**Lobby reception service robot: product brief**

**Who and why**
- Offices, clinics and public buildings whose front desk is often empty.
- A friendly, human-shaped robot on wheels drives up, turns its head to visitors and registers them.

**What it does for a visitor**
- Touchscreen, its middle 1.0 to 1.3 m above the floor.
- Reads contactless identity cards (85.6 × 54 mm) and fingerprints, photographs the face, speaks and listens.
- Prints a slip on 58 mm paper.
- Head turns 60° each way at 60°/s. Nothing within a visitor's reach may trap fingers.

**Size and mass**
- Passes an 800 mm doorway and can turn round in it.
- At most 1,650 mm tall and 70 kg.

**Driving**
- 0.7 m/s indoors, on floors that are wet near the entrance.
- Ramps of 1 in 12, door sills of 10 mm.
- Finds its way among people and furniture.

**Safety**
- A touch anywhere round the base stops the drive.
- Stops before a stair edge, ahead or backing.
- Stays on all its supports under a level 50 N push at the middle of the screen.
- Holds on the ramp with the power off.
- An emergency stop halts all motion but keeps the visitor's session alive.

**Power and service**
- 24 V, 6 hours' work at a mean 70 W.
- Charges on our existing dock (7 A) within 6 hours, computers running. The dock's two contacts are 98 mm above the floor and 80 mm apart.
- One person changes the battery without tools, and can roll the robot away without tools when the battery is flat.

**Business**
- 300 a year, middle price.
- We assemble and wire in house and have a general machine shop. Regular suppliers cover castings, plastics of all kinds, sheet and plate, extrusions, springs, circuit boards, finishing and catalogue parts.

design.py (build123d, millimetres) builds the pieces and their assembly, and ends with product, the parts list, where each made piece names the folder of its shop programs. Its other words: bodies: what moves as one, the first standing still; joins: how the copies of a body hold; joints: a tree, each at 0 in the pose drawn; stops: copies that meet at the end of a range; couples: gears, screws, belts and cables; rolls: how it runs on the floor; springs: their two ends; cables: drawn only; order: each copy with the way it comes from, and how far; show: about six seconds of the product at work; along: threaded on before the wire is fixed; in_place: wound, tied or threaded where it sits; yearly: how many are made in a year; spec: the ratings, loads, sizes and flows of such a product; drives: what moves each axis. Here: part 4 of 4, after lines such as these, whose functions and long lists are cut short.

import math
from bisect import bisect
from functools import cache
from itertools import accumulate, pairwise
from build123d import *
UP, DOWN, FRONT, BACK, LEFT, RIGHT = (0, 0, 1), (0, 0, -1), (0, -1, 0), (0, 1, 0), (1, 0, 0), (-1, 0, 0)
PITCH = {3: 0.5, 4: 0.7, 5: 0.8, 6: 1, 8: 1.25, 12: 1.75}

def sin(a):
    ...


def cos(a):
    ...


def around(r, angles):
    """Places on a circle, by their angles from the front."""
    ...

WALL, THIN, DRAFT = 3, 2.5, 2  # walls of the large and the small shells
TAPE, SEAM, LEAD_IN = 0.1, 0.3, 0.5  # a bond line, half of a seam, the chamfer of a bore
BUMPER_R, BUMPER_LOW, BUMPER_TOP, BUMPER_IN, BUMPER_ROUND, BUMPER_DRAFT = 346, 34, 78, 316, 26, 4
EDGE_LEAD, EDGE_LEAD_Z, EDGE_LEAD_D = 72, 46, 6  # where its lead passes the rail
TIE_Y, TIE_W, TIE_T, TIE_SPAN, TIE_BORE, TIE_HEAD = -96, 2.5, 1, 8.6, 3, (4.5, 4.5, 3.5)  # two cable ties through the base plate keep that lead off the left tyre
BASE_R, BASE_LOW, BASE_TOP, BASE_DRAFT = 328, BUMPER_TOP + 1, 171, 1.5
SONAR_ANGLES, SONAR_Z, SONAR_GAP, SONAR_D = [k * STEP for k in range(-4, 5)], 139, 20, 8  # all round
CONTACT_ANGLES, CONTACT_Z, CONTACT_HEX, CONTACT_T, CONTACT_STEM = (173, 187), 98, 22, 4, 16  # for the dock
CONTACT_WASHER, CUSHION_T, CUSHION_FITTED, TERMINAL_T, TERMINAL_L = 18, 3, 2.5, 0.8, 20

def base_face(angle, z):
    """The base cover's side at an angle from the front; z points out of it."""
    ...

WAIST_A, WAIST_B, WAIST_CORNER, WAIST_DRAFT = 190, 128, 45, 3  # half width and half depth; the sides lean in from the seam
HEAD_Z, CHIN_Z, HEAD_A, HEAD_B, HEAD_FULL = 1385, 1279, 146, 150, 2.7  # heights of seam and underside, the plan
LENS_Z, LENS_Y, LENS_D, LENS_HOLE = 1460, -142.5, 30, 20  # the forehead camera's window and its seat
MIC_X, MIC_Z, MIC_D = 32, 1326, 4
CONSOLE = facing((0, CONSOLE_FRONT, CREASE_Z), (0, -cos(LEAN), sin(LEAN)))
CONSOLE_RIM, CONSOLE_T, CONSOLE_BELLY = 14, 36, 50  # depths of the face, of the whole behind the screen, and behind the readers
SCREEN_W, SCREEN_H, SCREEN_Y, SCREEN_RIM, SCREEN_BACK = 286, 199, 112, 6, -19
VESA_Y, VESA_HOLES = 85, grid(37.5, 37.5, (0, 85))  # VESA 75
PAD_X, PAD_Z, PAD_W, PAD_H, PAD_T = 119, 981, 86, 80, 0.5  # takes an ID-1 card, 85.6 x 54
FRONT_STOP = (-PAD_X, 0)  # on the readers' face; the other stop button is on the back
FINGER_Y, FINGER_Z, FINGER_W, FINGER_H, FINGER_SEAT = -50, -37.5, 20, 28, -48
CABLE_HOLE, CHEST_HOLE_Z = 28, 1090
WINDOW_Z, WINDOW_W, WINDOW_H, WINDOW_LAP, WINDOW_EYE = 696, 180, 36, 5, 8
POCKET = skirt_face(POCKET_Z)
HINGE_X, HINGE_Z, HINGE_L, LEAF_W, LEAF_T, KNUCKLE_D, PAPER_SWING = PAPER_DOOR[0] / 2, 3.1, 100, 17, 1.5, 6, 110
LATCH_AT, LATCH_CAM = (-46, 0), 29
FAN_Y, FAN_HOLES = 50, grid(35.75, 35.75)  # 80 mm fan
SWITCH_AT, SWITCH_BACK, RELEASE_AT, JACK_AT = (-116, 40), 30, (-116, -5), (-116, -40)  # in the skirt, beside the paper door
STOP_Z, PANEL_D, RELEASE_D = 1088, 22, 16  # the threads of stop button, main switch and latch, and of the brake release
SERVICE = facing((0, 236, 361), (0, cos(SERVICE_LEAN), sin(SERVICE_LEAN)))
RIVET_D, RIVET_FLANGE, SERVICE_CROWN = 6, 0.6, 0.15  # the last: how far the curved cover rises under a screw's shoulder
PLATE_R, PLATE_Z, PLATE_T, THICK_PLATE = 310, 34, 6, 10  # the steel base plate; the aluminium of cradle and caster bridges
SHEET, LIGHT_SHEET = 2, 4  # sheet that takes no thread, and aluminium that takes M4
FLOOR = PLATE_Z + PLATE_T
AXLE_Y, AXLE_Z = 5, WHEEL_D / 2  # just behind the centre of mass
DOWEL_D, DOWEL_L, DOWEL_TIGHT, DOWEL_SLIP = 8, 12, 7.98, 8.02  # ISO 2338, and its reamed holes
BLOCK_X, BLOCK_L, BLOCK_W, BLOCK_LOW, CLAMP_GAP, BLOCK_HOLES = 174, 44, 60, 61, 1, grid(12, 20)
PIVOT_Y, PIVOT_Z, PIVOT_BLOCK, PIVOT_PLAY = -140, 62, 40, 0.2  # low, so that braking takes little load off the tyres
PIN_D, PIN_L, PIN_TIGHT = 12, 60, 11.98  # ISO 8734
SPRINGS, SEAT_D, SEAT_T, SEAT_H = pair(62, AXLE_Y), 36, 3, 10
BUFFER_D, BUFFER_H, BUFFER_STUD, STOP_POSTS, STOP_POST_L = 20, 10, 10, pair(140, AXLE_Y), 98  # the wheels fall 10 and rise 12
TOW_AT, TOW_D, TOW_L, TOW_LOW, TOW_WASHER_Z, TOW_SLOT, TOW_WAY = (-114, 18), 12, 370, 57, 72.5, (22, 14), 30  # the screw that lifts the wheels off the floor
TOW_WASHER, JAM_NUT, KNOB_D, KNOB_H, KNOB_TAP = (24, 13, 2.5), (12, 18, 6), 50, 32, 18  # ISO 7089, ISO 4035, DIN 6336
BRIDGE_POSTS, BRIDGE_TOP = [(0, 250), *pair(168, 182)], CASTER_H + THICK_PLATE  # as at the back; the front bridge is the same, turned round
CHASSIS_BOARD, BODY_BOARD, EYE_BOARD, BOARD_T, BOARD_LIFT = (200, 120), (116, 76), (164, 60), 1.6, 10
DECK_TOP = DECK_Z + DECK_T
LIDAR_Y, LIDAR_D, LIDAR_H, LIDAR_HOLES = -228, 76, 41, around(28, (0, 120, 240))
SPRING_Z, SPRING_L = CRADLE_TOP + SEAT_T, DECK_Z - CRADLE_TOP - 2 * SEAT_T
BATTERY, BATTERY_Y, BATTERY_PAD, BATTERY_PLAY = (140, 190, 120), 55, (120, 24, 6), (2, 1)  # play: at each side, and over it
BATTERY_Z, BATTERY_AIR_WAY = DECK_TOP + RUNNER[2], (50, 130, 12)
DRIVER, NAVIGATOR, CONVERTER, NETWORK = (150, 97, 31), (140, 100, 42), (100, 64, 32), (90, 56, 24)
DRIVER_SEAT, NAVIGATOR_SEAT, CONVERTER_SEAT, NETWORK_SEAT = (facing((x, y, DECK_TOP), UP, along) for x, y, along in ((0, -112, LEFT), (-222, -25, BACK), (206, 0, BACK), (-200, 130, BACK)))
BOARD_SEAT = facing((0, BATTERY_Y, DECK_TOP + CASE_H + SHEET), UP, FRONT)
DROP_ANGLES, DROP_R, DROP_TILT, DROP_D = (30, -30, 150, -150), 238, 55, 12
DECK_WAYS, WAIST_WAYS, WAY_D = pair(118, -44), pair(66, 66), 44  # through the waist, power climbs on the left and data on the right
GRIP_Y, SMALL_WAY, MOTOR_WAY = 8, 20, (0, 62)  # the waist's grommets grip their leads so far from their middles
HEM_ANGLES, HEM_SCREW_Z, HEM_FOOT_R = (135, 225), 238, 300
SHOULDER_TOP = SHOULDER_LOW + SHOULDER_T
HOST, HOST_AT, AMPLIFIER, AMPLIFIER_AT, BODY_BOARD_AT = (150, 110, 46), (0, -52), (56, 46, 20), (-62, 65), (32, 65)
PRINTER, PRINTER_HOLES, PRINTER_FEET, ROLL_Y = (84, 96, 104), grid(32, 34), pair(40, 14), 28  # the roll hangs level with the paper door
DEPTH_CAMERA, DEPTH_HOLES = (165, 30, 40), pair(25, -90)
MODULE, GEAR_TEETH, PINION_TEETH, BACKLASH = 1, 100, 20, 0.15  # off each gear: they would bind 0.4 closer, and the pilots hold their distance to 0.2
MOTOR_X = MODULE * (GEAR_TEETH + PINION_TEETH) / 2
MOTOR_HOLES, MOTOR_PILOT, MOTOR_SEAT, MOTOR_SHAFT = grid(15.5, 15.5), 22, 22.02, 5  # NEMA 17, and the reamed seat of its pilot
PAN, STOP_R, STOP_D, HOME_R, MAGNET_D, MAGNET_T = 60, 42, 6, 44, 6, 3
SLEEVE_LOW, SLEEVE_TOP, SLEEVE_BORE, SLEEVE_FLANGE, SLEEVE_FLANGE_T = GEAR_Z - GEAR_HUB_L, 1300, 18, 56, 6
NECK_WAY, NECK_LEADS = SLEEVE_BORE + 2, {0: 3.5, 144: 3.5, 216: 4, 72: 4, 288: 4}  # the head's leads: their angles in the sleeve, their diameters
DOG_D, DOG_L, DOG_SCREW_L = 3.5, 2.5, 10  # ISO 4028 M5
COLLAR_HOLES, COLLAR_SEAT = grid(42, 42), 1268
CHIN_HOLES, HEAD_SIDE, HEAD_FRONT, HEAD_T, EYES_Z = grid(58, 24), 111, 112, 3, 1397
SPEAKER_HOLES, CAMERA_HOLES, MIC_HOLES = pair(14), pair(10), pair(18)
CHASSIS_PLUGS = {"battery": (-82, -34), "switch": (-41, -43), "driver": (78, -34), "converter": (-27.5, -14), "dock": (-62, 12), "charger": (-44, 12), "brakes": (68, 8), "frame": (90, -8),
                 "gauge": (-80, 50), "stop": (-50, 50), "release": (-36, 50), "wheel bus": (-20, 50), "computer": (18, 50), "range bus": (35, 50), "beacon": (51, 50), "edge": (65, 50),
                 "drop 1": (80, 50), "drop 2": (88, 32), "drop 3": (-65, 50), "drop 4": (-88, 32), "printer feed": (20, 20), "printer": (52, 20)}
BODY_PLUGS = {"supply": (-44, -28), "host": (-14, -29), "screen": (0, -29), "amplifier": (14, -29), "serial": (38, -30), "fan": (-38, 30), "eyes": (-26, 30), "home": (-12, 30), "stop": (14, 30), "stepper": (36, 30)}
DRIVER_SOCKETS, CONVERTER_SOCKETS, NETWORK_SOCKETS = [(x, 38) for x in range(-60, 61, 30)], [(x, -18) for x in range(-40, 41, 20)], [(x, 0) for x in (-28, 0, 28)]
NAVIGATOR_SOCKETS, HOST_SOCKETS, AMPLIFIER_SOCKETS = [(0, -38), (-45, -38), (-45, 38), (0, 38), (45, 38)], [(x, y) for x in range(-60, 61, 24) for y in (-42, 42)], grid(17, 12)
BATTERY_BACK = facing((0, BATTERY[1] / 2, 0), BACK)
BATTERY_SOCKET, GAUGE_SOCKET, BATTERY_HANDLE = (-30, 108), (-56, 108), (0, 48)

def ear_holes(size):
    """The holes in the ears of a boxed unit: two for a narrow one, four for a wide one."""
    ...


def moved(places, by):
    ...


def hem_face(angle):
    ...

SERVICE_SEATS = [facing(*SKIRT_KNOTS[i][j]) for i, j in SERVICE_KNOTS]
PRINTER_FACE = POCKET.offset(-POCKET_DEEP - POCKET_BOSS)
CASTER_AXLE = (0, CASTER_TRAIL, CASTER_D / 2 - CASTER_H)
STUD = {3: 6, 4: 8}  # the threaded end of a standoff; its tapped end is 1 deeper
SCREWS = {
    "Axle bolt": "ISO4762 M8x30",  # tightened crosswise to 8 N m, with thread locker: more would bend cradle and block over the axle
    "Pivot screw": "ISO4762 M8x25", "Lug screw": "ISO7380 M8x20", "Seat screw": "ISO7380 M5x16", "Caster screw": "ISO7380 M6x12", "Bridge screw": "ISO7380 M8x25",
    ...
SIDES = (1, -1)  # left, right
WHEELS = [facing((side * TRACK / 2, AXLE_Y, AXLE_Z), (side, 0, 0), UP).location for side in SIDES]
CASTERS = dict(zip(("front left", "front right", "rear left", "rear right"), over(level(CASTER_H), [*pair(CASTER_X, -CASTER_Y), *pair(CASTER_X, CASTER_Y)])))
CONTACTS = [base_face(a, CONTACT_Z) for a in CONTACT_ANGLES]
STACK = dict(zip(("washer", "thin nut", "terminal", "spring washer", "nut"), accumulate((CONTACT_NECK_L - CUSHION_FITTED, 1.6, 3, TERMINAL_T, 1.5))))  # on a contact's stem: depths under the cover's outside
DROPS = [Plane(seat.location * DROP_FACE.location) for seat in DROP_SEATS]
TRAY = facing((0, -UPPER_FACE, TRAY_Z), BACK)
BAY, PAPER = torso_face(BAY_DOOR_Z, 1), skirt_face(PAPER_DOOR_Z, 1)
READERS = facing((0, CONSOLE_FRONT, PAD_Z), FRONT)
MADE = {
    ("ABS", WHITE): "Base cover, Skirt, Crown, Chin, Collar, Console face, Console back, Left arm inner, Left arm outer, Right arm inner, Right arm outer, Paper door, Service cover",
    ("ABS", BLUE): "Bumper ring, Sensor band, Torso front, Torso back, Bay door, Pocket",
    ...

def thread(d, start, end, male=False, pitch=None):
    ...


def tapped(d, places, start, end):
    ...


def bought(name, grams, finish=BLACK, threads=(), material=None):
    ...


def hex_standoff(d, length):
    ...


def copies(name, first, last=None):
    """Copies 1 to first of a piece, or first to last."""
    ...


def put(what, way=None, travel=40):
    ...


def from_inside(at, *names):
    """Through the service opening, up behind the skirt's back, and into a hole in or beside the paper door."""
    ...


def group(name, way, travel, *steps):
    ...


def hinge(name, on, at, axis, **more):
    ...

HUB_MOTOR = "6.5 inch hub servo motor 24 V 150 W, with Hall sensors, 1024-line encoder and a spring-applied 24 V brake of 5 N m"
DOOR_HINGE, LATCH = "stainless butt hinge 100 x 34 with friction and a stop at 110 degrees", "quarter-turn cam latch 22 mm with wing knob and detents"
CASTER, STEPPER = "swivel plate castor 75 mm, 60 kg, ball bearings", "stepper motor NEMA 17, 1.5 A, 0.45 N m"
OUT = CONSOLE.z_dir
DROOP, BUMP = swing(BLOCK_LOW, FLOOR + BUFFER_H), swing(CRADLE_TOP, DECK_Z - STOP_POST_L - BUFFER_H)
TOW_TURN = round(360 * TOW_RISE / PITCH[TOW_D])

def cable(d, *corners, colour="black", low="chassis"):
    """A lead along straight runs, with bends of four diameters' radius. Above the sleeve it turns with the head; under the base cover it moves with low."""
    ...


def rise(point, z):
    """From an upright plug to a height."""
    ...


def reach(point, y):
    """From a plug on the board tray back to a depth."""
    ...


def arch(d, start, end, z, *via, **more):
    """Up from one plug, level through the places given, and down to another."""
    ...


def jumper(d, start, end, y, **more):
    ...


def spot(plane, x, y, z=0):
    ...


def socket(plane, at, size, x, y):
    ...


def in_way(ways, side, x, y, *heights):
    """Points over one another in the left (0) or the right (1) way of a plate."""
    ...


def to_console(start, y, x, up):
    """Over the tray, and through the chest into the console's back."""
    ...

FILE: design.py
def to_head(start, y, angle, end):
    """Up the hollow sleeve, where it twists as the head turns."""
    x0, y0 = around(SLEEVE_BORE / 4, [angle])[0]
    return cable(NECK_LEADS[angle], *reach(start, y), (start[0], y, 1030), (x0, y0, 1115), (x0, y0, end[2]), end, colour="grey")


CHASSIS = {name: spot(BOARD_SEAT, *at, BOARD_LIFT + BOARD_T) for name, at in CHASSIS_PLUGS.items()}
BODY = {name: spot(TRAY, *moved([at], BODY_BOARD_AT)[0], BOARD_LIFT + BOARD_T) for name, at in BODY_PLUGS.items()}
DRIVES, FEEDS, PORTS, NAVIGATION = ([socket(seat, (0, 0), size, *p) for p in places] for seat, size, places in (
    (DRIVER_SEAT, DRIVER, DRIVER_SOCKETS), (CONVERTER_SEAT, CONVERTER, CONVERTER_SOCKETS), (NETWORK_SEAT, NETWORK, NETWORK_SOCKETS), (NAVIGATOR_SEAT, NAVIGATOR, NAVIGATOR_SOCKETS)))
PACK, GAUGE = (tuple(BATTERY_BACK.from_local_coords((*at, z)) + (0, BATTERY_Y, BATTERY_Z)) for at, z in ((BATTERY_SOCKET, 6), (GAUGE_SOCKET, 0)))
BEACON = base_face(180, CONTACT_Z).offset(-WALL - 12.2)
HOST_LOW, HOST_HIGH = ([socket(TRAY, HOST_AT, HOST, *p) for p in HOST_SOCKETS[row::2]] for row in (0, 1))
SOUND = [socket(TRAY, AMPLIFIER_AT, AMPLIFIER, y, x) for x, y in AMPLIFIER_SOCKETS]
SONARS = [base_face(a, SONAR_Z).offset(-WALL - 12.2) for a in SONAR_ANGLES]
ROLL_SIDE = PRINTER_FACE.offset(-SHEET - 27)
SWITCH_BEND, JACK_BEND = spot(PAPER, *SWITCH_AT, -75), spot(PAPER, *JACK_AT, -38)
DEPTH_SOCKET = (-DEPTH_CAMERA[0] / 2, DEPTH_HOLES[0][1] + 8 - DEPTH_CAMERA[2] / 2, WINDOW_Z)
STOP_BACK = WAIST_B - 38
# Each lead is made up with its plugs and pushed into a socket. The console's leads are plugged in on the bench and come off at host, body board and rear stop button, behind the bay door;
# the head's come off under the crown. No lead crosses the battery's way out, but for its own two.
CABLES = [  # The plugs' bodies are not drawn
    # deck
    cable(7, *reach(PACK, 186), (PACK[0], 186, 411), *rise(CHASSIS["battery"], 411)[::-1], colour="red"),
    cable(3, *reach(GAUGE, 174), (GAUGE[0], 174, 398), *rise(CHASSIS["gauge"], 398)[::-1], colour="grey"),
    arch(6, CHASSIS["driver"], DRIVES[1], 410, colour="red"), arch(3, CHASSIS["wheel bus"], DRIVES[3], 410, (40, 50), (40, -50), colour="grey"), arch(3, CHASSIS["brakes"], DRIVES[2], 404, colour="yellow"),
    cable(2.5, *rise(CHASSIS["frame"], 398), (-14, -88, 398), *rise(spot(DRIVER_SEAT, *ear_holes(DRIVER)[2], SHEET + 2), 272)[::-1], colour="green"),  # ties the frame to the battery's minus
    *[cable(3, spot(face, 0, 0, SHEET + 34), spot(face, 0, 0, SHEET + 48), *via, *rise(CHASSIS[f"drop {k}"], via[-1][2])[::-1], colour="grey")
      for k, (face, via) in enumerate(zip(DROPS, [[(56, -66, 402)], [(-50, -120, 390), (18, -62, 416)], [(112, 128, 330), (86, 120, 398)], [(-108, 140, 330), (-76, 150, 421)]]), 1)],
    # through the deck to the base; the motors' leads slide in the deck's bushes as the wheels move
    *[cable(6, *rise(start, 292), *in_way(DECK_WAYS, k, side * 6, -4, 292, AXLE_Z), (DECK_WAYS[k][0] + side * 6, AXLE_Y, AXLE_Z), (side * (BLOCK_X - BLOCK_L / 2 - 2), AXLE_Y, AXLE_Z), low="suspension")
      for k, (side, start) in enumerate(zip(SIDES, (DRIVES[4], DRIVES[0])))],
    cable(3, *rise(CHASSIS["range bus"], 398), *in_way(DECK_WAYS, 0, 2, 14, 398, 150), (120, 60, 150), (140, 110, 150), spot(SONARS[-1], 0, 5, -22), spot(SONARS[-1], 0, 5), colour="grey"),
    *[cable(3, spot(a, 0, 5), spot(a, 0, 5, -14), spot(b, 0, -5, -14), spot(b, 0, -5), colour="grey") for a, b in pairwise(SONARS)],
    cable(3, *rise(CHASSIS["beacon"], 398), *in_way(DECK_WAYS, 0, -6, 10, 398, 142), *rise(spot(BEACON, 0, 0, -16), 142)[::-1], spot(BEACON, 0, 0), colour="grey"),
    cable(3, *rise(CHASSIS["edge"], 398), *in_way(DECK_WAYS, 0, -11, 2, 398, FLOOR + TIE_BORE / 2), *[(x, TIE_Y, FLOOR + TIE_BORE / 2) for x in (142, 270)], (284, TIE_Y, EDGE_LEAD_Z),
          (*around(PLATE_R + SHEET, [EDGE_LEAD])[0], EDGE_LEAD_Z), colour="yellow"),
    *[cable(4, *rise(spot(face, 0, TERMINAL_L, -STACK["terminal"] - 2), z), (-92 - x, 50, z), *in_way(DECK_WAYS, 1, 8 - x, 10, z, 300), (-90 - x, -4, 300), *rise((-90 - x, 112 + x, 300), 410),
            *rise(tuple(Vector(CHASSIS["dock"]) + (0, x / 2, 0)), 410)[::-1], colour=colour) for face, x, z, colour in zip(CONTACTS, (-4, 4), (148, 154), ("red", "black"))],
    # power trunk
    cable(7, *rise(CHASSIS["switch"], 452), *rise(SWITCH_BEND, 452)[::-1], spot(PAPER, *SWITCH_AT, -WALL - SWITCH_BACK), colour="red"),
    *[cable(3, *rise(tuple(Vector(CHASSIS["release"]) + (0, x, 0)), 402), *rise(spot(PAPER, RELEASE_AT[0] + x, RELEASE_AT[1], -52 + x), 402)[::-1], spot(PAPER, RELEASE_AT[0] + x, RELEASE_AT[1], -22), colour="yellow")
      for x in (2.5, -2.5)],  # a pair for each contact
    cable(4, *rise(CHASSIS["charger"], 420), *rise(JACK_BEND, 420)[::-1], spot(PAPER, *JACK_AT, -13)),
    cable(5, *rise(CHASSIS["converter"], 430), (136, 44, 430), *rise(FEEDS[4], 300)[::-1], colour="red"),
    cable(4, *rise(CHASSIS["stop"], 408), (104, 116, 408), (104, 116, 480), *in_way(WAIST_WAYS, 0, 0, -GRIP_Y, 560, STOP_Z + 4), (0, 60, STOP_Z + 4), (0, STOP_BACK, STOP_Z + 4), colour="yellow"),
    cable(5, *rise(FEEDS[3], 300), (140, 24, 400), (104, 30, 480), *in_way(WAIST_WAYS, 0, 0, GRIP_Y, 600, BODY["supply"][2]), *reach(BODY["supply"], 30)[::-1], colour="red"),
    # the printer's 12 V, by way of its relay on the chassis board
    cable(4, *rise(CHASSIS["printer feed"], 426), (136, 6, 426), *rise(FEEDS[2], 300)[::-1]),
    cable(4, CHASSIS["printer"], spot(ROLL_SIDE, 20, -95), spot(ROLL_SIDE, 20, -PRINTER[1] / 2)),
    arch(4, FEEDS[1], NAVIGATION[3], 302, (186, -110), (-176, -110), (-215, -40)), arch(3, FEEDS[0], PORTS[0], 280, (196, -116), (-175, -116), (-175, 60)),
    # data trunk
    arch(4, (0, LIDAR_Y, DECK_TOP), NAVIGATION[1], 290, (-184, -140), colour="grey"), arch(5, NAVIGATION[4], PORTS[1], 294, colour="blue"),
    cable(3, *rise(CHASSIS["computer"], 418), (-80, -16, 418), *rise(NAVIGATION[0], 300)[::-1], colour="grey"),
    cable(4, DEPTH_SOCKET, *rise((-112, *DEPTH_SOCKET[1:]), 480), (-112, -115, 400), (-200, -115, 300), *rise(NAVIGATION[2], 290)[::-1], colour="grey"),
    cable(5, *rise(PORTS[2], 285), (-112, 116, 380), (-108, 100, 480), *in_way(WAIST_WAYS, 1, 0, GRIP_Y, 560, HOST_LOW[5][2]), HOST_LOW[5], colour="blue"),
    cable(4, spot(ROLL_SIDE, -PRINTER[0] / 2, 0), spot(ROLL_SIDE, -72, 0), *in_way(WAIST_WAYS, 1, 0, -GRIP_Y, 660, 770), *reach(HOST_LOW[4], 10)[::-1], colour="grey"),
    # torso and console
    jumper(4, BODY["host"], HOST_LOW[2], 14, colour="red"), jumper(3, BODY["serial"], HOST_LOW[3], 4, colour="grey"), jumper(3, BODY["amplifier"], SOUND[2], -36, colour="red"), jumper(3, HOST_HIGH[0], SOUND[3], -12, colour="grey"),
    cable(2.5, *reach(BODY["fan"], 20), *reach(spot(BAY, 0, FAN_Y, -WALL - TAPE - 23), 70)[::-1]),
    cable(3, *reach(BODY["stop"], 40), (0, 66, STOP_Z - 4), (0, STOP_BACK, STOP_Z - 4), colour="yellow"),
    cable(4, (-6, STOP_BACK, STOP_Z), (-6, 66, STOP_Z), (-14, 26, 1078), (-9, -70, CHEST_HOLE_Z), *[spot(CONSOLE, -9, y, z) for y, z in ((VESA_Y, -CONSOLE_BELLY - 5), (VESA_Y, -26), (22, -26))],
          *[spot(READERS, FRONT_STOP[0], y, -31) for y in (26, 10)], colour="yellow"),  # four cores, which put the two stop buttons in series
    cable(6, *to_console(HOST_HIGH[3], 26, -5, 5), spot(CONSOLE, -5, VESA_Y + 5, SCREEN_BACK)),
    cable(4, *to_console(BODY["screen"], -26, 5, 5), spot(CONSOLE, 5, VESA_Y + 5, SCREEN_BACK), colour="red"),
    cable(3, *to_console(HOST_HIGH[4], -4, -4, -3), *[spot(CONSOLE, -4, y, z) for y, z in ((VESA_Y - 3, -26), (10, -26), (-18, -46), (FINGER_Y + FINGER_H / 2 + 1, -46))], colour="grey"),
    cable(3, *to_console(HOST_HIGH[2], -14, 4, -3), spot(CONSOLE, 4, VESA_Y - 3, -26), spot(CONSOLE, 4, 22, -26), spot(READERS, PAD_X, 24, -31), spot(READERS, PAD_X, 24, -WALL - TAPE - 10), colour="grey"),
    # neck and head
    cable(4, *reach(BODY["stepper"], 50), *in_way([MOTOR_WAY], 0, 4, 0, 1130, SHOULDER_TOP + 33), (MOTOR_X, MOTOR_WAY[1], SHOULDER_TOP + 33), (MOTOR_X, 27, SHOULDER_TOP + 33)),
    cable(3, *reach(BODY["home"], 44), *in_way([MOTOR_WAY], 0, -4, 0, 1130, SHOULDER_TOP + 36), *[(x, y, SHOULDER_TOP + 36) for x, y in ((-33, 25), (-33, -20), (0, -HOME_R))], (0, -HOME_R, SHOULDER_TOP + 18), colour="grey"),
    to_head(HOST_HIGH[1], 6, 0, (0, -HEAD_FRONT, MIC_Z)), to_head(HOST_HIGH[5], 18, 144, (0, -HEAD_FRONT, LENS_Z)), to_head(BODY["eyes"], -44, 216, (0, -HEAD_FRONT - BOARD_LIFT, EYES_Z)),
    *[to_head(start, -30, side * 72 % 360, (side * HEAD_SIDE, 0, HEAD_Z - 16)) for side, start in zip(SIDES, (SOUND[1], SOUND[0]))]]

product = {
    "name": "Lobby reception robot",
    "yearly": 300,
    "pieces": {
        **{name: {"folder": name.lower().replace(" ", "_"), "material": material, "finish": finish} for (material, finish), names in MADE.items() for name in names.split(", ")},
        **{job: {"bought": name, **({"finish": "blackened steel"} if job in ("Ledge screw", "Crown screw") else {})} for job, name in SCREWS.items()},
        "Hub stator": bought(HUB_MOTOR, 1800, "steel", material="steel"), "Hub rotor": bought(HUB_MOTOR, 1050, "black paint", material="aluminium"), "Tyre": bought(HUB_MOTOR, 500, "black rubber", material="rubber"),
        "Caster plate": bought(CASTER, 170, "zinc steel", material="steel"), "Caster fork": bought(CASTER, 130, "zinc steel", material="steel"), "Caster wheel": bought(CASTER, 110, "grey plastic"),
        "Battery": bought("LiFePO4 battery pack 24 V 20 Ah, 30 A, with protection board, thermistor and RS485 charge gauge", 5000, "#28508c plastic"),
        "Wheel driver": bought("two-channel hub servo driver 24 V, 15 A a channel, RS485, with brake terminals", 450, "black paint"),
        "Drop sensor": bought("infrared time-of-flight drop sensor M12, 5 V, 1 m", 25, "chrome", [thread(DROP_D, (0, 0, 0), (0, 0, -10), True, 1)], "brass"), "Drop nut": {"bought": "ISO4035 M12x1"},
        "Dock receiver": bought("infrared dock receiver with three sectors, 5 V", 10),
        "Safety edge": bought("pressure-sensitive safety edge 28 x 18, 2 m, self-adhesive, with 8k2 end resistor", 650, "black rubber", material="rubber EPDM"),
        "Bumper mount": bought("rubber mount 15 x 35, M4 male and female", 12, "black rubber", [thread(4, (0, 0, 0), (0, 0, -STUD[4]), True), *tapped(4, [(0, 0)], BUMPER_TOP - WALL - FLOOR, BUMPER_TOP - WALL - FLOOR - 7)]),
        "Dowel": {"bought": f"ISO2338 {DOWEL_D}x{DOWEL_L}"},
        "Pivot pin": bought(f"hardened and ground dowel pin {PIN_D} x {PIN_L}, ISO 8734", 53, "steel", material="bearing steel 100Cr6"),
        "Pivot bush": bought("oil-filled sintered bronze bush 12 x 18 x 20 with flange, ISO 2795", 24, "phosphor bronze", material="sintered bronze"),
        "Buffer": bought("rubber buffer 20 x 10 with M8 stud", 12, "black rubber", [thread(8, (0, 0, 0), (0, 0, -BUFFER_STUD), True)]),
        "Tow rod": {"bought": f"ROD M{TOW_D}x{TOW_L}"}, "Tow washer": {"bought": f"ISO7089 M{TOW_D}"}, "Jam nut": {"bought": f"ISO4035 M{TOW_D}"},
        "Tow knob": bought("star knob 50 with M12 bush, DIN 6336", 40, "#c8201a plastic", tapped(TOW_D, [(0, 0)], 0, KNOB_TAP)),
        "Thumb screw": bought("knurled thumb screw M4 x 12, DIN 464", 8, "stainless steel", [thread(4, (0, 0, 0), (0, 0, -12), True)], "stainless steel"),
        "Fixed leaf": bought(DOOR_HINGE, 30, "stainless steel", material="stainless steel"), "Door leaf": bought(DOOR_HINGE, 27, "stainless steel", material="stainless steel"), "Hinge nut": {"bought": "ISO10511 M4"},
        "Latch housing": bought(LATCH, 30, "chrome", [thread(PANEL_D, (0, 0, 0), (0, 0, 10), True, 1)], "zinc"), "Latch knob": bought(LATCH, 28, "chrome", material="zinc"),
        "Brake release": bought("push button 16 mm, two normally open contacts, 24 V 3 A", 12, "chrome", [thread(RELEASE_D, (0, 0, 0), (0, 0, -10), True, 1)]),
        "Release nut": bought("panel nut M16 x 1", 2, threads=[thread(RELEASE_D, (0, 0, 0), (0, 0, 3), pitch=1)]),
        "Range sensor": bought("ultrasonic range sensor 5 V, RS485", 14),
        "Lidar": bought("360 degree lidar 12 m, 5 V 2.5 W, USB", 190, threads=tapped(3, LIDAR_HOLES, 0, -7)),
        "Navigation computer": bought("fanless navigation computer 12 V 12 W, with inertial unit", 750, "aluminium"),
        "Converter": bought("DC converter 24 V to 12 V, 8 A", 300, "aluminium"),
        "Network switch": bought("Ethernet switch 12 V 2 W", 160, "dark grey paint"),
        "Host computer": bought("fanless quad-core host computer 12 V 12 W, with wireless and USB hub", 900, "black paint"),
        "Amplifier": bought("audio amplifier 12 V, 2 x 10 W", 70, "aluminium"),
        "Printer": bought("self-threading kiosk thermal printer 58 mm with cutter and drop-in roll, 12 V", 620, "grey plastic", tapped(3, PRINTER_HOLES, 0, -8)),
        "Depth camera": bought("structured-light depth camera 5 V 2.4 W, USB", 300, threads=tapped(3, [(x, 0) for x, _ in DEPTH_HOLES], 0, -8)),
        "Touchscreen": bought("13 inch capacitive touch display 3:2, 12 V 9 W, VESA 75", 1500, "#14151c plastic", tapped(4, VESA_HOLES, SCREEN_BACK, SCREEN_BACK + 8)),
        "Fingerprint reader": bought("fingerprint reader module 5 V, USB", 25),
        "Card reader": bought("contactless identity card reader 5 V, USB", 70),
        "Face camera": bought("2 megapixel camera module 5 V, USB", 22, threads=tapped(3, CAMERA_HOLES, 0, 7)),
        "Microphones": bought("two-microphone array in rubber boots 5 V, USB", 18, threads=tapped(3, MIC_HOLES, 0, 7)),
        "Speaker": bought("boxed speaker 56 mm, 4 ohm 10 W", 110, threads=tapped(3, SPEAKER_HOLES, 0, 7)),
        "Fan": bought("fan 80 mm 12 V 1.5 W", 75), "Fan nut": {"bought": "ISO10511 M4"},
        "Stop button": bought("latching emergency stop switch 22 mm, two normally closed contacts", 50, "#c8201a plastic", [thread(PANEL_D, (0, 0, 0), (0, 0, -12), True, 1)]),
        "Panel nut": bought("panel nut M22 x 1", 4, threads=[thread(PANEL_D, (0, 0, 0), (0, 0, 5), pitch=1)]),
        "Main switch": bought("rotary battery switch 22 mm, 32 V 50 A", 70, threads=[thread(PANEL_D, (0, 0, 0), (0, 0, 10), True, 1)]),
        "Charge socket": {"bought": "JACK 5.5x2.1"}, "Socket nut": {"bought": "ISO4035 M8x1"},
        "Contact cushion": bought("rubber washer 10 x 18 x 3", 1, "black rubber", material="rubber EPDM"), "Contact washer": bought("large washer M6, ISO 7093", 3, "brass", material="brass"),
        "Contact thin nut": {"bought": "ISO4035 M6", "material": "brass", "finish": "brass"}, "Ring terminal": bought("tinned crimp ring terminal M6 for 2.5 mm2", 2, "zinc steel", material="copper"),
        "Spring washer": bought("conical spring washer M6, DIN 6796", 1.5, "blackened steel", material="spring steel"), "Contact nut": {"bought": "ISO7040 M6"},

        "Stepper": bought(STEPPER, 230, "black paint", tapped(3, MOTOR_HOLES, 0, 5.5), "steel"), "Stepper rotor": bought(STEPPER, 60, "steel", material="steel"),
        "Home switch": bought("Hall proximity switch M8, 5 V", 12, "chrome", [thread(8, (0, 0, 0), (0, 0, -5), True, 1)], "brass"),
        "Home magnet": {"bought": "MAGNET 6x3"}, "Insert": {"bought": "INSERT M4x6"}, "Clinch nut": {"bought": "CLINCH M4"}, "Clinch standoff": {"bought": f"STANDOFF M3x{SHEET + BOARD_LIFT}"},
        "Gear set screw": bought("dog-point set screw M5 x 10, ISO 4028", 1, "blackened steel", [thread(5, (0, 0, 0), (0, 0, DOG_L + 0.8 - DOG_SCREW_L), True)], "steel"),
        "Rivet nut": bought("blind rivet nut M4", 1, "aluminium", [thread(4, (0, 0, RIVET_FLANGE), (0, 0, -9))], "aluminium"),
        "Bearing outer ring": {"bought": "BEARING 6805"}, "Bearing inner ring": {"bought": "BEARING 6805"},
        "Slot nut": bought("slot nut M5 with a sprung ball, for an 8 mm slot", 8, "zinc steel", [thread(5, (0, 0, -0.6), (0, 0, -8))], "steel"),
        "Cable bush": bought("snap-in cable bush 44 mm", 3, material="PA6"), "Small bush": bought("snap-in cable bush 20 mm", 1, material="PA6"),
        "Cable tie": bought("nylon cable tie 2.5 x 100", 0.3, material="PA6"),
        "Trunk grommet": bought("split grommet 44 mm for two leads", 20, "black rubber", material="rubber"), "Neck grommet": bought("split grommet 20 mm for five leads", 2, "black rubber", material="rubber"),
        "Board standoff": hex_standoff(3, BOARD_LIFT), "Crown standoff": hex_standoff(3, 40), "Collar standoff": hex_standoff(4, COLLAR_SEAT - SHOULDER_TOP),
        "Cover standoff": hex_standoff(4, BASE_TOP - WALL - FLOOR), "Bridge standoff": hex_standoff(4, BASE_TOP - WALL - BRIDGE_TOP)},
    "bodies": {
        "chassis": ["Base plate-1"],
        "left wheel": ["Hub rotor-1", "Tyre-1"], "right wheel": ["Hub rotor-2", "Tyre-2"],
        "suspension": ["Cradle-1", *copies("Axle block", 2), *copies("Hub stator", 2), *copies("Axle bolt", 8), *copies("Dowel", 8), *copies("Pivot block", 2), *copies("Pivot screw", 4), *copies("Pivot pin", 2),
                       *copies("Spring seat", 2), *copies("Seat screw", 2)],
        **{f"{name} {part}": [f"{piece}-{k}"] for k, name in enumerate(CASTERS, 1) for part, piece in (("swivel", "Caster fork"), ("caster", "Caster wheel"))},
        "tow screw": ["Tow rod-1", "Tow washer-1", *copies("Jam nut", 5), "Tow knob-1"],
        "paper door": ["Paper door-1", "Door leaf-1", *copies("Hinge screw", 3, 4), *copies("Hinge nut", 2), "Latch housing-1", "Panel nut-3"], "door latch": ["Latch knob-1"],
        "pan motor": ["Stepper rotor-1", "Neck pinion-1", "Pinion set screw-1"],
        "head": ["Neck sleeve-1", *copies("Bearing inner ring", 2), "Inner spacer-1", "Gear spacer-1", "Neck gear-1", *copies("Gear set screw", 2), "Stop screw-1", "Home magnet-1",
                 "Head bracket-1", "Neck grommet-1", *copies("Bracket screw", 7, 10), "Chin-1", *copies("Chin screw", 4), "Eye board-1", *copies("Board standoff", 5, 10), *copies("Board screw", 11, 16),
                 "Face camera-1", "Microphones-1", *copies("Speaker", 2), *copies("Sensor screw", 10, 17), *copies("Crown standoff", 4), "Crown-1", *copies("Crown screw", 4),
                 *copies("Ear disc", 2), "Camera window-1", "Visor-1"]},
    "joins": [
        ["Edge rail-1", "Base plate-1", "weld"],  # MIG, twelve stitches of 25 inside, between the tapped holes
        ["Safety edge-1", "Edge rail-1", "glue"],
        *[[f"{piece}-{k}", f"{host}-{k}", "press"] for piece, host in (("Pivot pin", "Pivot block"), ("Pivot bush", "Pivot lug")) for k in (1, 2)],
        *[[f"Battery pad-{k}", f"Battery strap-{k}", "glue"] for k in (1, 2)], *[[sensor, "Base cover-1", "glue"] for sensor in (*copies("Range sensor", len(SONAR_ANGLES)), "Dock receiver-1")],
        *[[pin, f"{host}-1", "press"] for host, first, last in (("Cradle", 1, 8), ("Deck", 9, 12), ("Waist plate", 13, 16)) for pin in copies("Dowel", first, last)],
        ["Sensor band-1", "Base cover-1", "glue"],  # it is drawn upright, and is pulled down onto the cover's draft
        # Bushes and grommets snap in behind lips that are not drawn
        *[[bush, "Deck-1", "press"] for bush in copies("Cable bush", 2)], ["Small bush-1", "Lidar hatch-1", "press"], ["Neck grommet-1", "Head bracket-1", "press"],
        ["Small bush-2", "Shoulder plate-1", "press"], *[[grommet, "Waist plate-1", "press"] for grommet in copies("Trunk grommet", 2)],
        *[[tie, "Base plate-1", "tie"] for tie in copies("Cable tie", 2)],
        *[[piece, host, "press"] for piece, host in zip(copies("Clinch nut", 10), [*copies("Hem bracket", 2), *["Console bracket-1"] * 4, *["Battery housing-1"] * 4])],
        *[[piece, "Battery housing-1", "press"] for piece in copies("Clinch standoff", 6)],
        *[[piece, "Skirt-1", "crimp"] for piece in copies("Rivet nut", 4)],  # each is pulled up into a bulge behind the wall, which is not drawn
        ["Depth window-1", "Skirt-1", "glue"], ["Paper door frame-1", "Skirt-1", "glue"], ["Bay door frame-1", "Torso back-1", "glue"],
        *[[strip, "Torso front-1", "glue"] for strip in copies("Seam strip", 2)],
        # The knurled inserts are melted in
        *[[insert, f"{host}-1", "press"] for host, first, last in (("Left arm inner", 1, 4), ("Right arm inner", 5, 8), ("Paper door frame", 9, 10), ("Bay door frame", 11, 14)) for insert in copies("Insert", first, last)],
        ["Home magnet-1", "Neck gear-1", "glue"],
        *[[piece, "Console face-1", "glue"] for piece in ("Screen gasket-1", "Card reader-1", "Card pad-1")],
        *[[disc, "Crown-1", "glue"] for disc in copies("Ear disc", 2)], ["Camera window-1", "Crown-1", "glue"], ["Visor-1", "Crown-1", "glue"]],
    "joints": [
        hinge("suspension", "chassis", (0, PIVOT_Y, PIVOT_Z), LEFT, range=[DROOP, BUMP]),  # the wheels fall only where the floor does
        *[hinge(f"{name} wheel", "suspension", at.position, LEFT) for name, at in zip(("left", "right"), WHEELS)],
        *[joint for name, at in CASTERS.items() for joint in (hinge(f"{name} swivel", "chassis", at.position, UP), hinge(f"{name} caster", f"{name} swivel", at.position + CASTER_AXLE, LEFT))],
        hinge("tow screw", "chassis", (*TOW_AT, DECK_TOP), UP, type="screw", pitch=PITCH[TOW_D], range=[0, TOW_TURN], after={"suspension": BUMP}),
        hinge("door latch", "paper door", spot(PAPER, *LATCH_AT), PAPER.z_dir, range=[0, 90], holds_by=["Latch housing-1", "Latch knob-1"]),
        hinge("paper door", "chassis", spot(PAPER, HINGE_X, 0, HINGE_Z), PAPER.y_dir, range=[0, PAPER_SWING], after={"door latch": 90}, holds_by=["Fixed leaf-1", "Door leaf-1"]),
        hinge("head pan", "chassis", (0, 0, CHIN_Z), UP, moves="head", range=[-PAN, PAN]),
        hinge("pan motor", "chassis", (MOTOR_X, 0, SHOULDER_TOP), UP)],
    "stops": [{"joint": "suspension", "at": BUMP, "between": ["Cradle-1", "Buffer-3"]}, {"joint": "suspension", "at": DROOP, "between": ["Axle block-1", "Buffer-1"]},
              {"joint": "tow screw", "at": 0, "between": ["Jam nut-3", "Tow nut-1"]}, {"joint": "tow screw", "at": TOW_TURN, "between": ["Tow washer-1", "Cradle-1"]}],
    "couples": [{"follows": "pan motor", "drive": "head pan", "ratio": -GEAR_TEETH / PINION_TEETH, "between": ["Neck pinion-1", "Neck gear-1"]}],
    "springs": [{"copy": f"Wheel spring-{k}", "from": ["suspension", [x, y, SPRING_Z]], "to": ["chassis", [x, y, SPRING_Z + SPRING_L]]} for k, (x, y) in enumerate(SPRINGS, 1)],
    "drives": [
        *[{"joint": f"{name} wheel", "by": [f"Hub stator-{k}", f"Hub rotor-{k}"], "rated": 6, "peak": 15, "speed": 486, "brake": True} for k, name in enumerate(("left", "right"), 1)],  # 0.7 m/s, reached at 0.5 m/s2; it backs at 0.3
        {"joint": "head pan", "by": ["Stepper-1", "Stepper rotor-1"], "rated": 1.1, "peak": 1.4, "speed": 60}],  # at 1 A: 0.24 N m running and 0.3 holding, through 5 to 1
    "rolls": {"along": list(FRONT), "wheels": [["left wheel", "Tyre-1"], ["right wheel", "Tyre-2"], *[[f"{name} caster", f"Caster wheel-{k}"] for k, name in enumerate(CASTERS, 1)]]},
    # Stance. The springs and the cradle's weight put 264 of the robot's 600 N on the tyres; driving adds 0.43 of the tyres' push to that, and braking takes as much off.
    #   A level push at the screen lifts two casters at 57 N backward and 54 N forward with the casters swung in, and at 70 N with them swung out; sideways at 80 N.
    #   The force then rises as it leans: at 3 degrees the cradle lands on its buffers, and it takes 82 to 120 N to lean further.
    #   A sill of 10 needs 144 N under the front casters, where the tyres give 213 at a grip of 0.6. At the foot of a ramp of 1 in 12 the wheels fall 9, and still carry 157 N.
    # Towing without power: behind the service cover, 15 turns of the red knob draw the cradle up. The braked tyres then hang 12 over the floor, and it rolls on its casters.
    # Rails. 24 V: battery, 25 A fuse on the chassis board, main switch. Behind it two relays in series (30 A) feed the wheel driver, 16 A at the peak;
    #   a 7.5 A fuse feeds the converter; a 2 A fuse feeds the relays' coils, the brakes (0.9 A) and the chassis board's 5 V, 1 A.
    # 12 V, 8 A from the converter: navigation computer, network switch, printer (by a relay on the chassis board), and the body board, whose 5 A fuse feeds host, screen, amplifier, fan, eyes, stepper and its own 5 V.
    # Charging: 7 A from the dock fills the pack in under 5 hours with everything running (2.7 A); 3 A from the socket, in 7 hours switched off.
    #   Each reaches the battery through a diode and a 10 A fuse, so neither is live when idle. The controller senses both, and keeps the relays open while the socket is in use.
    # Hub motors: the wheel driver, by one cable each through the axle with phases, Hall sensors, encoder and the brake's pair.
    #   The first relay charges the driver through 22 ohm, then the second shorts that resistor. The controller watches the driver's supply rise and fall, and so finds a welded contact.
    # Brakes: springs apply them, and the chassis board lifts them. They hold with 121 N, where a ramp of 1 in 12 pulls with 50.
    #   From 0.7 m/s, with 50 ms of delay, it stops in 160 mm at a grip of 0.6, in 200 at 0.4 and in 250 on wet stone (0.3). The drop sensors warn 324 ahead and behind.
    #   It slows to 0.3 m/s for backing, at sills, and where the inertial unit finds a slope over 1 in 50; down 1 in 12 it then stops in 55, or 150 wet.
    #   The release button lifts the brakes while it is held, for pushing by hand. It has its own 2 A fuse ahead of the main switch and its own return, so it needs only the pack.
    # Stepper: the A4988 on the body board, 1 A a phase. Home switch, fan and eyes: their plugs on the body board.
    # Stop buttons: two, with their contacts in series. One pair feeds the coils of both relays and of the printer's relay, and the brakes, through separate diodes;
    #   the other pair feeds the A4988; the computers stay on.
    # One RS485 bus joins navigation computer, chassis board, wheel driver, the battery's gauge and the nine range sensors.
    # Drop sensors, safety edge and dock receiver: their plugs on the chassis board, which stops the wheels by itself at a drop, a touch or a broken lead.
    # USB with 5 V: lidar and depth camera at the navigation computer; touch, printer, both readers, face camera and microphones at the host. Speakers: the amplifier.
    "cables": CABLES,
    "order": [s for step in [
        put("Base plate"), put("Edge rail", UP), put("Safety edge", UP), {**put(copies("Cable tie", 2)), "in_place": "tied"}, put(copies("Buffer", 2), UP),
        put(copies("Caster post", 6), UP), put(copies("Post screw", 5, 10), DOWN),
        *[group(f"{end} casters", UP, 120, put(f"Caster bridge-{k}"), [put([f"Caster {part}-{n}" for part in ("plate", "fork", "wheel")], DOWN, 80) for n in (2 * k - 1, 2 * k)], put(copies("Caster screw", 8 * k - 7, 8 * k), DOWN, 20))
          for k, end in enumerate(("front", "rear"), 1)],
        put(copies("Bridge screw", 6), UP),
        group("drive", UP, 180, put("Cradle"), put(copies("Dowel", 8), DOWN),
              *[[put([f"Hub stator-{k}", f"Hub rotor-{k}", f"Tyre-{k}"], (side, 0, 0), 80), put(f"Axle block-{k}", DOWN), put(copies("Axle bolt", 4 * k - 3, 4 * k), UP),
                 *group(f"pivot {k}", DOWN, 40, put(f"Pivot block-{k}"), put(f"Pivot pin-{k}", (side, 0, 0), 50)), put(copies("Pivot screw", 2 * k - 1, 2 * k), UP),
                 *group(f"lug {k}", (side, 0, 0), 40, put(f"Pivot lug-{k}"), put(f"Pivot bush-{k}", (-side, 0, 0)))] for k, side in enumerate(SIDES, 1)],
              put(copies("Spring seat", 2), UP), put(copies("Seat screw", 2), UP)),
        put(copies("Lug screw", 4), DOWN), put(copies("Wheel spring", 2), UP),
        put(copies("Deck post", 4), UP), put(copies("Post screw", 4), DOWN),
        put(copies("Bumper mount", 4), UP), put("Bumper ring", UP, 210), put(copies("Mount screw", 4), UP), put([*copies("Cover standoff", 6), *copies("Bridge standoff", 2)], UP),
        group("base cover", UP, 160, put("Base cover"), put("Sensor band", UP, 110),
              [put(f"Range sensor-{k}", -base_face(a, 0).z_dir, 20) for k, a in enumerate(SONAR_ANGLES, 1)], put("Dock receiver", -BEACON.z_dir, 20),
              [put(f"{name}-{k}", face.z_dir * way, 30) for k, face in enumerate(CONTACTS, 1)
               for name, way in (("Contact cushion", 1), ("Charge contact", 1), ("Contact washer", -1), ("Contact thin nut", -1), ("Ring terminal", -1), ("Spring washer", -1), ("Contact nut", -1))]),
        put(copies("Ledge screw", 8), UP),
        group("deck", UP, 130, put("Deck"), put(copies("Dowel", 9, 12), UP), put(copies("Cable bush", 2), UP),
              put(copies("Spring seat", 3, 4), DOWN), put(copies("Seat screw", 3, 4), DOWN), put(copies("Stop post", 2), DOWN), put(copies("Post screw", 15, 16), UP), put(copies("Buffer", 3, 4), DOWN),
              put("Tow nut", UP), put(copies("Flange screw", 2), UP), put(copies("Battery runner", 2), UP), put(copies("Runner screw", 6), DOWN),
              group("battery housing", UP, 60, put("Battery housing"), put(copies("Clinch standoff", 6), DOWN, 20), put(copies("Clinch nut", 7, 8), BACK, 10), put(copies("Clinch nut", 9, 10), FRONT, 10),
                    group("front strap", FRONT, 40, put("Battery strap"), put("Battery pad", BACK)), put(copies("Strap screw", 2), FRONT)),
              group("lidar", UP, 60, put("Lidar hatch"), put("Small bush", UP), put("Lidar", DOWN), put(copies("Sensor screw", 3), UP)), put(copies("Bracket screw", 11, 12), UP),
              *[group(f"drop sensor {k}", UP, 40, put(f"Drop bracket-{k}"), put(f"Drop sensor-{k}", face.z_dir, 14), put(f"Drop nut-{k}", -face.z_dir, 14)) for k, face in enumerate(DROPS, 1)],
              put(["Wheel driver", "Navigation computer", "Converter", "Network switch"], UP), put([*copies("Unit screw", 12), *copies("Unit screw", 19, 30)], UP, 170),
              put("Chassis board", UP), put(copies("Board screw", 6), UP),
              *[group(f"hem bracket {side}", UP, 40, put(f"Hem bracket-{k}"), put(f"Clinch nut-{k}", -hem_face(a).z_dir, 10)) for k, (side, a) in enumerate(zip(("left", "right"), HEM_ANGLES), 1)],
              put(copies("Bracket screw", 2), UP), put(copies("Lower upright", 4), UP), put(copies("Upright screw", 4), DOWN)),
        put(copies("Post screw", 11, 14), UP),
        group("tow rod", DOWN, 400, put("Tow rod"), put("Jam nut-1", DOWN), put("Jam nut-2", DOWN), put("Tow washer", UP, 370)),
        *[put(f"Jam nut-{k}", UP, 200) for k in (3, 4, 5)], put("Tow knob", UP),
        group("waist", UP, 220, put("Waist plate"), put(copies("Dowel", 13, 16), UP), put(copies("Trunk grommet", 2), UP), put(copies("Upper upright", 4), UP), put(copies("Upright screw", 5, 8), DOWN),
              put("Printer bracket", DOWN), put(copies("Bracket screw", 3, 4), DOWN), put("Printer", -POCKET.z_dir), put(copies("Sensor screw", 4, 7), POCKET.z_dir),
              put("Depth camera", DOWN), put(copies("Sensor screw", 8, 9), UP), put(copies("Slot nut", 14), UP, 450)),
        put(copies("Upright screw", 9, 12), UP),
        group("neck", UP, 90, put("Shoulder plate"), put("Small bush-2", UP), put(["Stepper", "Stepper rotor"], UP), put(copies("Neck screw", 5, 8), DOWN),
              put("Neck pinion", DOWN), put("Pinion set screw", (cos(180 / PINION_TEETH), sin(180 / PINION_TEETH), 0), 10),
              put("Neck housing", UP), put(copies("Housing screw", 4), UP), put(["Bearing outer ring-1", "Bearing inner ring-1"], UP, 70),
              put("Outer spacer", UP, 60), put("Inner spacer", UP, 60), put(["Bearing outer ring-2", "Bearing inner ring-2"], UP),
              put("Bearing retainer", UP), put(copies("Neck screw", 4), UP), put("Neck sleeve", UP, 110), put("Gear spacer", DOWN, 50),
              group("neck gear", DOWN, 60, put("Neck gear"), put("Stop screw", DOWN), put("Home magnet", UP)),
              put("Gear set screw-1", BACK, 15), put("Gear set screw-2", FRONT, 15), put("Home switch", UP), put(copies("Collar standoff", 4), UP)),
        put(copies("Upright screw", 13, 16), UP),
        group("skirt", UP, 1110, put("Skirt"), put("Depth window", POCKET.z_dir), [put(f"Rivet nut-{k}", seat.z_dir, 20) for k, seat in enumerate(SERVICE_SEATS, 1)],
              group("paper frame", -PAPER.z_dir, 30, put("Paper door frame"), put(copies("Insert", 9, 10), PAPER.z_dir))),
        put("Waist trim", UP, 590), put(copies("Trim screw", 6), UP),
        [put(f"Bracket screw-{k}", hem_face(a).z_dir) for k, a in enumerate(HEM_ANGLES, 5)],
        put("Pocket", POCKET.z_dir, 130), put(copies("Pocket screw", 2), -POCKET.z_dir, 15),
        from_inside(SWITCH_AT, "Main switch"), put(["Panel nut", "Charge socket", "Brake release"], PAPER.z_dir), from_inside(RELEASE_AT, "Release nut"), from_inside(JACK_AT, "Socket nut"),
        group("paper door", PAPER.z_dir, 50, put("Paper door"), put(["Fixed leaf", "Door leaf"], PAPER.z_dir), put(copies("Hinge screw", 3, 4), PAPER.z_dir), put(copies("Hinge nut", 2), -PAPER.z_dir)),
        put(copies("Hinge screw", 2), PAPER.z_dir),
        from_inside(LATCH_AT, "Latch housing", "Latch knob"), put("Panel nut-3", PAPER.z_dir),
        group("board tray", FRONT, 80, put("Board tray"), put(["Host computer", "Amplifier"], BACK), put(copies("Unit screw", 13, 18), BACK),
              put(copies("Board standoff", 4), BACK), put("Body board", BACK), put(copies("Board screw", 7, 10), BACK)),
        put(copies("Rail screw", 11, 14), FRONT), put(copies("Shell rail", 3), FRONT), put(copies("Rail screw", 6), FRONT),
        *[[*group(f"{name} arm".lower(), (side, 0, 0), 60, put(f"{name} arm inner"), put(copies("Insert", k, k + 3), (-side, 0, 0)), put(f"{name} arm outer", (side, 0, 0)), put(copies("Arm screw", k, k + 3), (-side, 0, 0))),
           put(copies("Shoulder screw", k, k + 3), (-side, 0, 0), 15)] for name, side, k in (("Left", 1, 1), ("Right", -1, 5))],
        group("torso front", FRONT, 300, put("Torso front"), put(copies("Seam strip", 2), BACK)),
        group("console", FRONT, 150, put("Console back"), put("Touchscreen", OUT),
              group("console bracket", -OUT, 40, put("Console bracket"), put(copies("Clinch nut", 3, 6), FRONT, 10)), put(copies("Screen screw", 4), -OUT),
              group("console face", OUT, 60, put("Console face"), put("Screen gasket", -OUT), put("Fingerprint reader", -OUT), put(copies("Reader screw", 2), -OUT), put("Card reader", BACK), put("Card pad", FRONT),
                    put("Stop button-2", FRONT, 50), put("Panel nut-4", BACK, 50)),
              put(copies("Console screw", 6), -OUT)),
        put(copies("Chest screw", 4), BACK, 15),
        put(copies("Shell rail", 4, 5), BACK), put(copies("Rail screw", 7, 10), BACK),
        group("torso back", BACK, 150, put("Torso back"), put("Stop button", BACK, 50), put("Panel nut-2", FRONT, 50),
              group("bay frame", FRONT, 30, put("Bay door frame"), put(copies("Insert", 11, 14), BACK))),
        put(copies("Torso screw", 4), BACK),
        group("bay door", BACK, 50, put("Bay door"), put("Fan", FRONT), put(copies("Fan screw", 4), BACK), put(copies("Fan nut", 4), FRONT)),
        put(copies("Door screw", 4), BACK),
        put("Collar", UP, 100), put(copies("Collar screw", 4), UP),
        group("head", UP, 50, put("Head bracket"), put("Neck grommet", UP), put(copies("Board standoff", 5, 10), FRONT), put("Eye board", FRONT), put(copies("Board screw", 11, 16), FRONT),
              put(["Face camera", "Microphones"], FRONT), put(copies("Sensor screw", 10, 13), BACK),
              *[[put([f"Speaker-{k}", *copies("Crown standoff", 2 * k - 1, 2 * k)], (side, 0, 0)), put(copies("Sensor screw", 12 + 2 * k, 13 + 2 * k), (-side, 0, 0))] for k, side in enumerate(SIDES, 1)],
              put("Chin", DOWN, 110), put(copies("Chin screw", 4), UP)),
        put(copies("Bracket screw", 7, 10), UP),
        group("crown", UP, 130, put("Crown"), put("Ear disc-1", LEFT), put("Ear disc-2", RIGHT), put("Camera window", FRONT), put("Visor", FRONT, 80)),
        put(copies("Crown screw", 2), LEFT), put(copies("Crown screw", 3, 4), RIGHT),
        # The battery goes in last, straight through the service opening.
        put("Battery", BACK, 380), group("rear strap", BACK, 180, put("Battery strap-2"), put("Battery pad-2", FRONT)), put(copies("Thumb screw", 2), BACK),
        put("Service cover", SERVICE.z_dir), [put(f"Thumb screw-{k}", seat.z_dir, 20) for k, seat in enumerate(SERVICE_SEATS, 3)]] for s in (step if isinstance(step, list) else [step])],
    "show": [{"move": {"roll": 500}, "seconds": 1.5}, {"light": True, "seconds": 0.5}, {"move": {"head pan": 50}, "seconds": 1}, {"move": {"head pan": -50}, "seconds": 1.7},
             {"move": {"head pan": 0}, "seconds": 0.9}, {"move": {"roll": 0}, "seconds": 1.8}],
    "spec": {"size": [2 * BUMPER_R, 2 * BUMPER_R, 1500], "grams": 55000, "volts": 24, "watts": 70, "run_hours": 6,
             "loads": [{"on": "Touchscreen-1", "newtons": 50, "way": list(way), "at": list(CONSOLE.from_local_coords((0, SCREEN_Y)))} for way in (-OUT, BACK)]}}
